**Kick-off: height-adjustable strap clamp for 16 mm T-slot tables**

Setters on mills and presses lose time hunting for packing and step blocks. We want a strap clamp of the "crocodile" kind that covers their usual work by itself. Plan for 8,000 a year.

**What it must do**
- Hold work from 0 to 70 mm high without packing.
- Press with at least 50 kN over that whole range, with the bolt at its closest to the work.
- Let the bolt stand anywhere from 55 to 85 mm behind the clamping point, in steps of 16 mm or finer, reset without tools.
- Offer a second, wider contact for low work, up to 35 mm high.
- Lose no part of the clamp itself when it is lifted or turned over with the bolt out.
- Tighten by hand with the setter's 24 mm spanner, 500 mm long, at 600 N or less.
- Survive 10,000 full tightenings, fasteners excepted.

**Limits**
- Plan size on the table 210 x 70 mm; nothing higher than 210 mm above the table.
- Complete mass 3.2 kg or less, since it is placed with one hand.
- Coolant, oil and chips all day.

**What it must fit**
- DIN 650 T-slot: throat 16 mm wide and 15.5 mm deep, with room below it 27 mm wide and 10.5 mm high. The clamp may have to stand right over a slot.
- Some customers will fit their own M20 bolt on larger tables, so it must pass.
- Our height extension, held by two M5 screws 35 mm apart.

**Who makes it**
We are a workholding maker with milling, turning, press and welding shops. Regular suppliers cover castings of all kinds, sintered parts, forgings, sheet work, springs, heat treatment, coatings and standard fasteners.

# The design

**1. What the bolt has to pull**

The clamp is a lever: nose force = bolt force x b / (a + b), with a from nose to bolt and b from bolt to heel. Within 210 mm of length I can have about 143 mm from nose to heel. With the bolt 40 mm behind the nose, the ratio is 103/143 = 0.72. On 70 mm work it will be lower, about 0.66 (decision 3), so 50 kN there needs 76 kN in the bolt.

At a class 8.8 proof stress of 580 MPa, an M14 bolt holds 115 mm² x 580 = 67 kN, which is too little. M16 holds 157 x 580 = 91 kN. I rate it at 79 kN, or 503 MPa. Dry, that takes 0.2 x 0.016 m x 79,000 N = about 250 N m, or 500 N on the spanner.

**2. Getting 70 mm of height without loose packing**

- *Strap and step block.* Simple and strong, but the block is a loose part, which the brief rules out.
- *Level strap with a jack screw at the heel.* It needs 70 mm of travel, or 35 turns at 2 mm pitch. With the bolt 85 mm back, the screw's tip carries 79 x 85/143 = 47 kN, and over a T-slot it has nothing to stand on.
- *A body that tilts on a broad foot.* Height comes from the angle, and the setter adjusts nothing.

I take the third. The foot's sole is 28 mm below its pivot, which puts the nose 35 mm up when the body is level, the middle of the range. About 14° each way then gives 0 to 70 mm. The sole is 62 mm long across a 16 mm slot, so it reaches 23 mm beyond the slot on each side.

**3. Keeping the bolt straight while the body tilts**

A nut seated on the tilted body would bend the bolt. Spherical washers take up a few degrees, not 14. So the bolt passes through a saddle that rocks on the body as the foot does. Its sloping shoulders leave room to rock 32.8° each way, though from a first notch the end of the body's slot stops it at 15.4° with the nose down.

Tilt shifts the lever. On 70 mm work the distances become a = 45 and b = 89 mm, so the nose gets 79 x 89/134 = 52 kN. On the table it gets about 62 kN.

**4. Stepping the reach, and a joint that carries 79 kN**

Each rocking piece has a half-round rib, R5, lying in round notches across two rails. Six notches at 14 mm pitch put the bolt 40 to 110 mm behind the nose with the body level. They are 4.5 mm deep, so a small lift frees the rib.

The notch radius must stay close to the rib's. At R5.25 the relative radius is 105 mm. The load lies on two lands of 11.1 mm, or 3,560 N/mm, and the contact pressure is √(3,560 x 115,000 / (π x 105)) = 1,110 MPa. The stress below the surface peaks at about 0.56 of that, 620 MPa, against a yield of about 900 MPa in the softer piece. At the 104 kN that an oiled bolt can reach, the two are 1,280 and 720 MPa. An R6 notch would give 2,080 MPa and about 1,170 below the surface at 79 kN, which yields. At 104 kN about R5.4 is enough to reach 900 MPa, so the radius tolerances of notch and rib have to be settled with the suppliers before release.

**5. One body, two noses**

The body is 187 x 69 x 42 mm, which leaves 1 mm of the permitted width for the forging's tolerance. A solid bar of that size weighs 4.3 kg, over the limit before anything is added. The long slot that the bolt needs also takes out weight and leaves two deep rails.

One nose is 30 mm wide with a rounded cross bead, which gives a defined contact line at every tilt. The other is plain and 36 mm wide. Its face slopes 3.5° and lies flush on work about 24 mm high. Its back, which is on top when this nose clamps, is marked 0-35, the work heights it may take without the height extension. The upper notches start near the beaded nose and the lower ones near the plain nose. Turned over, the body clamps with its other end, and saddle and foot change jobs.

**6. Saddle and foot as one piece, held captive**

Because they change jobs, saddle and foot are the same piece. Each has a 26 mm square sleeve standing in the slot. A ledge round the inside of the slot narrows it to 26.8 mm and guides the sleeve.

A retaining ring would need a groove in a sleeve wall that is only 2.5 mm thick beside the 21 mm bore. Instead, two ears on the sleeve's end are bent out behind the ledge after fitting. They are 2 mm thick and curled 32° on R12, a strain of 1/13 = 7.7%, so they must be soft. Each overlaps the ledge by 1.4 mm, or 1.0 with the sleeve pushed to one side. The free lift is 9.5 mm, and stepping needs 4.5.

The 21 mm bore passes M20. Two M5 holes 35 mm apart in the flat face take the height extension.

**7. Bought parts**

- **T-slot bolt, DIN 787 M16 x 200, class 10.9.** Class 8.8 is enough only with a dry thread. On 70 mm work the nut's top is 153 mm above the table. A 160 mm bolt ends at 144.5 and would not fill the nut; a 250 mm one would stand 234.5 mm high. This one ends at 184.5.
- **Nut, DIN 6330 B, M16, class 10.** 24 mm across flats, used flat end down.
- **Washer, DIN 6340, 17 x 45 x 6 mm.** The nut's face is 23 mm across and the saddle's bore opens to 22 mm, so without the washer the nut would sit on a 0.5 mm ring.

**8. Making the two steel pieces**

- **Body: 42CrMo4, drop forged flat.** At 8,000 a year the dies pay, and the notches face them, so they need no cutting if the forging holds their radius (decision 4); otherwise they must be coined or milled. The lower die also sinks the mark, 0.5 mm deep. The outside gets 5° of draft, the slot 7°, and the edges are rounded. Punching the web leaves the 3 mm ledge. The body is then hardened and tempered to 40 HRC, tumbled and zinc plated. Steel this hard must be baked straight after electroplating, or hydrogen can crack it.
- **Saddle and foot: 42CrMo4, investment cast, 16,000 a year.** Forging would put draft on the sleeve: 5° over 29.5 mm is 2.6 mm a side, where the guide has 0.4 mm of play. The flat face is milled and the M5 holes are tapped. Block, rib and sleeve root are tempered to 34 HRC; the sleeve's last 12 mm and the ears stay soft. Tumbling and zinc plating follow.

**9. Order of assembly**

1. Put the foot's sleeve up through the slot and spread its ears from above.
2. Put the saddle in from above and spread its ears from below.
3. Check that both step, rock and stay on when the clamp is turned over.
4. Pass the bolt up through the saddle.
5. Add the washer, then the nut.

**10. Check against the brief**

| Target | Verdict |
|---|---|
| Work 0 to 70 mm high | Met with the beaded nose: 14° of tilt each way; the nose can sink 15.4° and rise further |
| 50 kN over that range | Met by lever and bolt: 52 kN at 70 mm, 57 with the body level, if the nut's torque gives the full 79 kN; that and the strength are to be tested |
| Bolt 55 to 85 mm back, steps of 16 | Met: 45 to 97 mm is available at every height, in 14 mm notches, reset by hand with a 4.5 mm lift |
| Second, wider contact to 35 mm | Met: at least 33.5 mm of contact, against 31 to 33 under the bead, but flush only near 24 mm |
| No part lost | Met: at least 1.0 mm of ear overlap |
| 600 N on the spanner | Met: 500 N dry, 380 oiled |
| 10,000 tightenings | To be tested; with 79 kN in the bolt, estimates are over 20,000 for the body at its worst notch and, on the rails of a 62 mm body, 65,000 for the saddle; rails 69 mm wide carry the saddle 1 mm further out and bend it more, so its life on them, and both lives at 104 kN, have still to be estimated |
| 210 x 70 mm, 210 high | Met: 187 x 69 mm, and 184.5 mm high |
| 3.2 kg | Met: 3.1 kg |
| Slot, M20, M5, 24 mm spanner | Met: neck 15.7 mm, head 25 x 25 x 9 mm, bore 21 mm |
| Coolant and chips | To be tested; zinc on the clamp, blackened fasteners, open notches that brush clean |

Weak spots, the first still open:
- The body is worked hard. With 104 kN in an oiled bolt and the saddle in the third notch, the bending moment is 104 x 68 x 75/143 = 3,700 N m. In a body 62 mm wide the worst notch root would reach 1,340 MPa, against a yield of about 1,120. At 69 mm the rails' section modulus there is 7,190 mm³ instead of 5,630, and I estimate 1,340 x 5,630/7,190 = 1,050 MPa. That is only 6% below yield, on a scaled figure, so it doesn't yet show that the body holds. The notch roots of the 69 mm body must be calculated before release; if they come out too high, the rails need more depth.
- The bolt has little reserve. With oiled thread and nut face the limit is 190 N m; 250 then gives 79 x 250/190 = 104 kN. That would stretch a class 8.8 bolt, which holds 91 kN. Class 10.9 holds 157 x 830 = 130 kN.
- Above about 24 mm the plain nose bears on the work's edge, and above about 40 mm it can push oiled work away. There, use the bead or the height extension. The mark on the plain nose gives its limit without the extension, 35 mm.
- Above about 50 mm the sixth notch is lost with the foot in its first notch, because the foot gets in the way of the bolt and then of the saddle's sleeve.
- On low work the bolt stands some 80 mm above the nut, so the cutter's path must clear it.

design.py (build123d, millimetres) builds the pieces and their assembly, and ends with product, the parts list, where each made piece names the folder of its shop programs. Its other words: bodies: what moves as one, the first standing still; joints: a tree, each at 0 in the pose drawn; holds_by: the pair that keeps a setting, or hand, or load; stops: copies that meet at the end of a range; followers: pushed along until they touch; order: each copy with the way it comes from, and how far; show: about six seconds of the product at work; stands: false if it is held, hung or bolted down; mounted: what a wall, door or bench holds; set: formed after fitting; comes_out: pulls right out; part_of: the larger machine; yearly: how many are made in a year; spec: the ratings, loads, sizes and flows of such a product; turn: leaves its place by turning.

FILE: design.py
from math import radians, sin, sqrt, tan

from build123d import *


# Body: origin at its middle, the beaded nose toward -x, the flat nose toward +x
LENGTH, WIDTH, HEIGHT = 187, 69, 42
DRAFT, SLOT_DRAFT, EDGE_R, CORNER_R = 5, 7, 1.5, 4
PARTING, BAND, BAND_PROUD = -1, 6, 0.1  # the trimmed band round the outside
NOTCHES, PITCH, NOTCH_R, NOTCH_DEPTH, TOOTH_R, FLANK = 6, 14, 5.25, 4.5, 2, 25
BEAD_REACH, FLAT_REACH, RAMP_START = 44, 40, 8  # from a row's first notch to its nose, and to the top of the ramp
BEAD_WIDTH, BEAD_CORNER_X, BEAD_Z, BEAD_THICK, BEAD_R, BACK_X, BACK_R = 30, -75, -14.5, 27, 4, -82, 15
GROOVE = [(-69.5, -17.5, 3), (-78.5, -9, 6), (-86.5, BEAD_Z, BEAD_R)]  # x, z, radius
FLAT_WIDTH, FLAT_CORNER_X, FLAT_Z, FLAT_THICK, HEEL_X = 36, 79.5, 17, 22, 78  # the flat nose's underside
SLOT_X, SLOT_CENTRES, SLOT_WIDTH = 2, 123, 31.5
LEDGE, LEDGE_R, LEDGE_PLAY = 3, 2, 0.8  # thickness, and the sleeve's play between the ledges
MARK_X, MARK_DEPTH = 86, 0.5  # "0-35", the flat nose's work heights, on its back
MARK_STROKES = {  # width and height of a stroke, and where it stands
    (4, 1): [(-9, -3), (-9, 3), (-3, 0), (3, -3), (3, 0), (3, 3), (9, -3), (9, 0), (9, 3)],
    (1, 7): [(-10.5, 0), (-7.5, 0), (4.5, 0)],
    (1, 4): [(7.5, 1.5), (10.5, -1.5)],
}

# Rocker, one as saddle and one as foot: origin on the rib's axis, the flat face up
BLOCK_D, BLOCK_WIDTH, BLOCK_HEIGHT = 62, 40, 33
SIDE_HEIGHT, SHOULDER_HEIGHT, SHOULDER_WIDTH = 14, 20, 26
RIB_R, ROOT_R, CAST_R = 5, 3, 1  # the rib's root at the sleeve
BORE, BORE_CHAMFER = 21, 0.5  # passes M16 and M20
SLEEVE, SLEEVE_R, SLEEVE_DEPTH = 26, 7.5, 29.5
EAR_WIDTH, EAR_THICK, EAR_BEND_R, EAR_ANGLE = 9, 2, 12, 32
FIXING_D, FIXING_CENTRES, FIXING_DEPTH = 5, 35, 8  # two M5 holes for a height extension
FIXING_DRILL, FIXING_DRILL_DEPTH = 4.2, 12

# T-slot bolt DIN 787 M16 for a DIN 650 slot of 16: origin on the head's end face
THREAD, THREAD_PITCH, THREAD_LENGTH = 16, 2, 125  # the thread's lower end
BOLT_LENGTH = 200
SHANK_D, TIP_CHAMFER = 14.7, 3
HEAD, HEAD_HEIGHT, HEAD_R, HEAD_EDGE_R = 25, 9, 2.5, 1
NECK, NECK_LENGTH, NECK_HEIGHT, NECK_ROOT_R = 15.7, 24, 5, 0.5
TABLE_LIP = 15.5  # depth of the table slot's throat
CONE_D, CONE_HEIGHT, CONE_R = 23.5, 8.5, 6

# Nut DIN 6330 B M16 and washer DIN 6340 17
NUT_FLATS, NUT_HEIGHT, NUT_SPHERE_R = 24, 24, 22
WASHER_D, WASHER_BORE, WASHER_THICK, EDGE_BREAK = 45, 17, 6, 0.5

UPPER_NOTCHES = [BEAD_REACH - LENGTH / 2 + i * PITCH for i in range(NOTCHES)]
LOWER_NOTCHES = [LENGTH / 2 - FLAT_REACH - i * PITCH for i in range(NOTCHES)]
LEDGE_GAP = SLEEVE + LEDGE_PLAY
PIVOT_Z = HEIGHT / 2 - NOTCH_DEPTH + RIB_R
FACE_Z = BLOCK_HEIGHT - RIB_R
EAR_LENGTH = radians(EAR_ANGLE) * (EAR_BEND_R + EAR_THICK / 2)
NECK_Z = HEAD_HEIGHT + NECK_HEIGHT
TIP_Z = HEAD_HEIGHT + BOLT_LENGTH

# Setting: the saddle in the second upper notch, the foot in the first lower one, the beaded nose a little raised
BOLT_X, FOOT_X, SADDLE_Z, TILT, NUT_ANGLE = UPPER_NOTCHES[1], LOWER_NOTCHES[0], 106, 2, 40
SADDLE_AT = (BOLT_X, 0, SADDLE_Z)
BODY_AT = Location(SADDLE_AT, (0, TILT, 0)) * Location((-BOLT_X, 0, -PIVOT_Z))
FOOT_AT = tuple((BODY_AT * Location((FOOT_X, 0, -PIVOT_Z))).position)
NOSE_AT = tuple((BODY_AT * Location((BEAD_R - LENGTH / 2, 0, BEAD_Z))).position)
WASHER_Z = SADDLE_Z + FACE_Z
NUT_Z = WASHER_Z + WASHER_THICK

# Travels: sleeve to the slot's end, rib to a tooth, ears to the ledge, bolt's cone to the sleeve, nut off the bolt's tip
NOSE_DOWN, ROCK, LIFT = -15.4, 32.8, 9.5
DRAW_IN, DRAW_OUT, FEED = 60.1, NUT_Z - TIP_Z, THREAD_PITCH / 360

# Ratings: 79 kN in the bolt, at 250 N m dry or 190 oiled, gives 57 kN at the nose from the first notch, rated 55, and 49 from the second
# The beaded nose takes work 0 to 80 high; the flat one bears on the work's edge, and needs the height extension above its mark, 35
BOLT_FORCE, TORQUE, CLAMP_FORCE = 79000, 250, 55000


def body_plan(overrun=0):
    """Corners (x, y) of the body from above; the slanted faces may run on past the noses."""
    side = []
    for way, corner, width in ((-1, BEAD_CORNER_X, BEAD_WIDTH), (1, FLAT_CORNER_X, FLAT_WIDTH)):
        slope = (WIDTH - width) / (LENGTH - 2 * abs(corner))
        side += [(corner, -WIDTH / 2), (way * (LENGTH / 2 + overrun), slope * overrun - width / 2)][::way]
    return side + [(x, -y) for x, y in reversed(side)]


def body_side(way):
    """Corners (x, z, radius) of the body from the side, above (1) or below (-1) the parting."""
    def nose(end, z, radius):
        return end * (LENGTH / 2 - BAND_PROUD - abs(z - PARTING) * tan(radians(DRAFT))), z, radius

    top, depth = way * HEIGHT / 2, way * (NOTCH_DEPTH - NOTCH_R + NOTCH_R / sin(radians(FLANK)))
    mouth = depth * tan(radians(FLANK))
    notches = UPPER_NOTCHES if way == 1 else LOWER_NOTCHES
    row = [(notches[0] - way * RAMP_START, top, TOOTH_R)]
    for x in notches:
        row += [(x - mouth, top, TOOTH_R), (x, top - depth, NOTCH_R), (x + mouth, top, TOOTH_R)]
    back, heel = BEAD_Z + BEAD_THICK, FLAT_Z - FLAT_THICK
    if way == 1:
        corners = [nose(-1, back, BEAD_R), (BACK_X, back, BACK_R), *row, nose(1, FLAT_Z, TOOTH_R)]
    else:
        corners = [nose(1, heel, TOOTH_R), (HEEL_X, heel, CORNER_R), *row, *GROOVE, nose(-1, BEAD_Z, BEAD_R)]
    return [nose(-way, PARTING, 0), *corners, nose(way, PARTING, 0)]


def body_half(way):
    """What the upper (1) or lower (-1) forging die forms."""
    parting = Plane((0, 0, PARTING), x_dir=(1, 0, 0), z_dir=(0, 0, way))
    with BuildPart() as half:
        with BuildSketch(parting) as plan:
            Polygon(*body_plan(overrun=CORNER_R), align=None)
            fillet(plan.vertices(), CORNER_R)
            offset(amount=-BAND_PROUD)
        extrude(amount=HEIGHT, taper=DRAFT)
        with BuildSketch(Plane.XZ):
            with BuildLine():
                corners = body_side(way)
                FilletPolyline(*[(x, z) for x, z, _ in corners], radius=[r for _, _, r in corners], close=True)
            make_face()
        extrude(amount=WIDTH, both=True, mode=Mode.INTERSECT)
        web = parting.offset(LEDGE / 2 - way * PARTING)
        with BuildSketch(web), Locations((SLOT_X, 0)):
            SlotCenterToCenter(SLOT_CENTRES, SLOT_WIDTH)
        extrude(amount=HEIGHT, taper=-SLOT_DRAFT, mode=Mode.SUBTRACT)
        # Round the rims where the faces that run across the body meet its outer and inner walls
        across = half.faces().filter_by(lambda face: face.geom_type != GeomType.CONE and abs(face.normal_at().Y) < 0.01)
        rims = across.edges().filter_by(lambda edge: abs(edge.center().Z) > LEDGE / 2 + 0.01)
        fillet([edge for edge in rims if rims.count(edge) == 1], EDGE_R)
        fillet(half.faces().sort_by_distance(web.origin)[0].edges(), LEDGE_R)
    return half.part


def make_body():
    with BuildPart() as body:
        add([body_half(1), body_half(-1)])
        with BuildSketch(Plane.XY.offset(PARTING)) as band:
            Polygon(*body_plan(), align=None)
            fillet(band.vertices(), CORNER_R / 2)
            with Locations((SLOT_X, 0)):
                SlotCenterToCenter(SLOT_CENTRES, SLOT_WIDTH + BAND, mode=Mode.SUBTRACT)
        extrude(amount=BAND / 2, both=True)
        # Punching the web leaves the ledge that keeps saddle and foot captive
        with BuildSketch(), Locations((SLOT_X, 0)):
            SlotCenterToCenter(SLOT_CENTRES, LEDGE_GAP)
        extrude(amount=LEDGE, both=True, mode=Mode.SUBTRACT)
        # The mark is on top when the flat nose clamps
        with BuildSketch(Plane((MARK_X, 0, FLAT_Z - FLAT_THICK), x_dir=(0, 1, 0), z_dir=(0, 0, -1))):
            for stroke, places in MARK_STROKES.items():
                with Locations(*places):
                    Rectangle(*stroke)
        extrude(amount=-MARK_DEPTH, mode=Mode.SUBTRACT)
    return body.part


def rocker_casting(spread=False, stock=0):
    """Block, rib, sleeve and ears; the ears are cast straight and spread after fitting."""
    with BuildPart() as casting:
        shoulder = FACE_Z - SHOULDER_HEIGHT
        with BuildSketch(Plane.XZ):
            with BuildLine():
                FilletPolyline((RIB_R, 0), (RIB_R, shoulder), (SHOULDER_WIDTH / 2, shoulder), (BLOCK_WIDTH / 2, FACE_Z - SIDE_HEIGHT),
                               (BLOCK_WIDTH / 2, FACE_Z + stock), (0, FACE_Z + stock), radius=[ROOT_R, ROOT_R, ROOT_R, 0])
                mirror(about=Plane.YZ)
                CenterArc((0, 0), RIB_R, 180, 180)
            make_face()
        extrude(amount=BLOCK_D, both=True)
        Cylinder(BLOCK_D / 2, 2 * BLOCK_HEIGHT, mode=Mode.INTERSECT)
        ends, top = casting.faces().sort_by(Axis.Y), casting.faces().sort_by(Axis.Z)[-1]
        fillet(ends[0].edges() + ends[-1].edges() + top.edges().filter_by(Axis.Y), CAST_R)
        # The sleeve guides the piece between the ledges
        sleeve_end = Plane.XY.offset(-SLEEVE_DEPTH)
        with BuildSketch(sleeve_end):
            RectangleRounded(SLEEVE, SLEEVE, SLEEVE_R)
        extrude(amount=SLEEVE_DEPTH + FACE_Z - SIDE_HEIGHT)
        fillet(casting.edges(Select.NEW), ROOT_R)
        # Its two ears curl out behind the ledges
        for way in (-1, 1):
            with BuildSketch(sleeve_end), Locations((0, way * (SLEEVE - EAR_THICK) / 2)):
                Rectangle(EAR_WIDTH + 2 * CAST_R, EAR_THICK)
            if spread:
                revolve(axis=Axis((0, way * (SLEEVE / 2 + EAR_BEND_R), -SLEEVE_DEPTH), (way, 0, 0)), revolution_arc=EAR_ANGLE)
            else:
                extrude(amount=-EAR_LENGTH)
            fillet(casting.edges().sort_by_distance((0, way, -SLEEVE_DEPTH))[0], CAST_R)
        # The ears' sides blend into the sleeve's end
        with BuildSketch(Plane.XZ), Locations((0, -SLEEVE_DEPTH - SLEEVE / 2)), GridLocations(EAR_WIDTH + SLEEVE, 0, 2, 1):
            RectangleRounded(SLEEVE, SLEEVE, CAST_R)
        extrude(amount=SLEEVE, both=True, mode=Mode.SUBTRACT)
        Hole(BORE / 2)
    return casting.part


def make_rocker(spread=True):
    with BuildPart() as rocker:
        add(rocker_casting(spread))
        with Locations((0, 0, FACE_Z)):
            CounterSinkHole(BORE / 2, BORE / 2 + BORE_CHAMFER, SIDE_HEIGHT, 90)
            with GridLocations(0, FIXING_CENTRES, 1, 2):
                CounterBoreHole(FIXING_DRILL / 2, FIXING_D / 2, FIXING_DEPTH, FIXING_DRILL_DEPTH)
    return rocker.part


def make_bolt():
    with BuildPart() as bolt:
        run_out = TIP_Z - THREAD_LENGTH
        with BuildSketch(Plane.XZ) as shank:
            Polygon((0, NECK_Z), (CONE_D / 2, NECK_Z), (SHANK_D / 2, NECK_Z + CONE_HEIGHT), (SHANK_D / 2, run_out), (THREAD / 2, run_out),
                    (THREAD / 2, TIP_Z - TIP_CHAMFER), (THREAD / 2 - TIP_CHAMFER, TIP_Z), (0, TIP_Z), align=None)
            fillet(shank.vertices().group_by(Axis.Y)[1], CONE_R)
        revolve(axis=Axis.Z)
        with BuildSketch():
            RectangleRounded(HEAD, HEAD, HEAD_R)
        extrude(amount=HEAD_HEIGHT)
        fillet(bolt.edges().group_by(Axis.Z)[0], HEAD_EDGE_R)
        with BuildSketch(Plane.XY.offset(HEAD_HEIGHT)):
            Rectangle(NECK_LENGTH, NECK_LENGTH)
        extrude(amount=NECK_HEIGHT)
        # The neck's flats keep the bolt from turning in the table's slot
        with BuildSketch(Plane.YZ), Locations((0, HEAD_HEIGHT + HEAD / 2)), GridLocations(NECK + HEAD, 0, 2, 1):
            RectangleRounded(HEAD, HEAD, NECK_ROOT_R)
        extrude(amount=HEAD, both=True, mode=Mode.SUBTRACT)
    return bolt.part


def make_nut():
    with BuildPart() as nut:
        with BuildSketch():
            RegularPolygon(NUT_FLATS / 2, 6, major_radius=False)
        extrude(amount=NUT_HEIGHT)
        bore, mouth, face, rim = THREAD / 2, THREAD / 2 + EDGE_BREAK, NUT_FLATS / 2 - EDGE_BREAK, NUT_FLATS / 2 + 2
        drop = sqrt(NUT_SPHERE_R**2 - mouth**2) - sqrt(NUT_SPHERE_R**2 - rim**2)
        with BuildSketch(Plane.XZ):
            with BuildLine():
                wall = Polyline((mouth, NUT_HEIGHT), (bore, NUT_HEIGHT - EDGE_BREAK), (bore, EDGE_BREAK), (mouth, 0), (face, 0),
                                (rim, (rim - face) * tan(radians(30))), (rim, NUT_HEIGHT - drop))
                RadiusArc(wall @ 0, wall @ 1, NUT_SPHERE_R)
            make_face()
        revolve(axis=Axis.Z, mode=Mode.INTERSECT)
    return nut.part


def make_washer():
    with BuildPart() as washer:
        with BuildSketch():
            Circle(WASHER_D / 2)
            Circle(WASHER_BORE / 2, mode=Mode.SUBTRACT)
        extrude(amount=WASHER_THICK)
        chamfer(washer.edges().filter_by(GeomType.CIRCLE), EDGE_BREAK)
    return washer.part


def clamped(angle):
    """Joint values with the body at an angle, the sole on the table and the bolt's head under the slot's lips."""
    pivot = Vector(FOOT_AT) + Vector(BOLT_X - FOOT_X, 0, 2 * PIVOT_Z).rotate(Axis.Y, angle)
    draw = FOOT_AT[2] - FACE_Z - TABLE_LIP - HEAD_HEIGHT - (pivot.Z - SADDLE_Z)
    return {"tilt.turn": angle - TILT, "rock.turn": TILT - angle, "nut": round(draw / FEED)}


if __name__ == "__main__":
    body, rocker, bolt, nut, washer = make_body(), make_rocker(), make_bolt(), make_nut(), make_washer()
    assembly = Compound(children=[
        BODY_AT * body,  # Body-1
        Location(SADDLE_AT) * rocker,  # Saddle-1
        Location(FOOT_AT, (0, 180, 0)) * rocker,  # Foot-1
        Location((BOLT_X, 0, 0)) * bolt,  # T-slot bolt-1
        Location((BOLT_X, 0, WASHER_Z)) * washer,  # Washer-1
        Location((BOLT_X, 0, NUT_Z), (0, 0, NUT_ANGLE)) * nut,  # Nut-1
    ])

product = {
    "name": "Crocodile clamp M16 for a 16 mm T-slot",
    "yearly": 8000,
    "pieces": {
        "Body": {"folder": "body", "material": "alloy steel 42CrMo4", "finish": "zinc steel"},
        "Saddle": {"folder": "rocker", "material": "alloy steel 42CrMo4", "finish": "zinc steel", "set": True},
        "Foot": {"folder": "rocker", "material": "alloy steel 42CrMo4", "finish": "zinc steel", "set": True},
        "T-slot bolt": {"bought": "DIN 787 T-slot bolt M16 x 200 for slot 16, class 10.9", "material": "bolt steel 23MnB4", "finish": "blackened steel",
                        "threads": [{"male": True, "d": THREAD, "pitch": THREAD_PITCH, "from": [0, 0, TIP_Z], "to": [0, 0, TIP_Z - THREAD_LENGTH]}]},
        "Washer": {"bought": "DIN 6340 washer 17 x 45 x 6, tempered", "material": "steel C45", "finish": "blackened steel"},
        "Nut": {"bought": "DIN 6330 B nut M16, class 10", "material": "steel C45", "finish": "blackened steel",
                "threads": [{"male": False, "d": THREAD, "pitch": THREAD_PITCH, "from": [0, 0, 0], "to": [0, 0, NUT_HEIGHT]}]},
    },
    # The washer lies loose on the saddle, captive on the bolt; it counts with the saddle
    "bodies": {"foot": ["Foot-1"], "body": ["Body-1"], "saddle": ["Saddle-1", "Washer-1"], "bolt": ["T-slot bolt-1"], "nut": ["Nut-1"]},
    "joints": [
        # Once lifted, foot and saddle also step along their six notches, until their sleeves meet; their joints give lift and rocking only
        # The nut holds the tilt only against work under the nose; without work the nose sinks to the table
        {"name": "tilt", "type": "turn-slide", "on": "foot", "moves": "body", "at": FOOT_AT, "axis": [0, 0, 1], "about": [0, 1, 0],
         "range": {"slide": [0, LIFT], "turn": [NOSE_DOWN - TILT, ROCK - TILT]}, "holds_by": ["Nut-1", "Washer-1"]},
        {"name": "rock", "type": "turn-slide", "on": "body", "moves": "saddle", "at": SADDLE_AT, "axis": [0, 0, 1], "about": [0, 1, 0],
         "range": {"slide": [0, LIFT], "turn": [TILT - ROCK, TILT + ROCK]}, "holds_by": "load"},
        # The bolt is loose in the saddle's bore, and only the table's slot keeps it from turning
        {"name": "draw", "type": "slide", "on": "saddle", "moves": "bolt", "at": SADDLE_AT, "axis": [0, 0, 1],
         "range": [-THREAD_LENGTH, DRAW_IN], "comes_out": True},
        {"name": "nut", "type": "screw", "on": "bolt", "moves": "nut", "at": [BOLT_X, 0, NUT_Z], "axis": [0, 0, -1], "pitch": THREAD_PITCH,
         "range": [DRAW_OUT / FEED, (DRAW_OUT + THREAD_LENGTH) / FEED], "comes_out": True},
    ],
    "followers": [{"joint": "draw", "between": ["Nut-1", "Washer-1"], "toward": -1}],
    "stops": [
        {"joint": "tilt.turn", "at": NOSE_DOWN - TILT, "between": ["Body-1", "Foot-1"]},
        {"joint": "tilt.turn", "at": ROCK - TILT, "between": ["Body-1", "Foot-1"]},
        {"joint": "tilt.slide", "at": LIFT, "between": ["Body-1", "Foot-1"]},
        {"joint": "rock.turn", "at": TILT - ROCK, "between": ["Saddle-1", "Body-1"]},
        {"joint": "rock.turn", "at": TILT + ROCK, "between": ["Saddle-1", "Body-1"]},
        {"joint": "rock.slide", "at": LIFT, "between": ["Saddle-1", "Body-1"]},
        {"joint": "draw", "at": DRAW_IN, "between": ["T-slot bolt-1", "Saddle-1"]},
    ],
    "order": [
        {"put": ["Body-1"]},
        {"put": ["Foot-1"], "from": [0, 0, -1], "travel": 40},
        {"put": ["Saddle-1"], "from": [0, 0, 1], "travel": 40},
        {"put": ["T-slot bolt-1"], "from": [0, 0, -1], "travel": 180},
        {"put": ["Washer-1"], "from": [0, 0, 1], "travel": 80},
        {"put": ["Nut-1"], "from": [0, 0, 1], "travel": 75},
    ],
    "show": [
        {"move": clamped(20), "seconds": 1.8},
        {"move": clamped(-12), "seconds": 3},
        {"move": {"tilt.turn": 0, "rock.turn": 0, "nut": 0}, "seconds": 1.5},
    ],
    "stands": False,
    "part_of": "machine table with T-slots",
    "mounted": ["Foot-1", "T-slot bolt-1"],  # the foot only stands on the table, pressed down by the clamping force
    "spec": {
        "size": [LENGTH, WIDTH, TIP_Z],
        "grams": 3105,
        "mates": [["T-slot bolt-1", "T-nut 16"], ["T-slot bolt-1", "M16"], ["Foot-1", "M5"]],
        "work": [{"drive": "nut", "by": "arm", "out": "draw", "travel": 80, "newtons": BOLT_FORCE, "rated": 1000 * TORQUE}],
        # The nose's load is its greatest, that of the first notch
        "loads": [{"on": "Body-1", "newtons": CLAMP_FORCE, "way": [0, 0, 1], "at": NOSE_AT}, {"joint": "nut", "newton_metres": TORQUE}],
    },
}
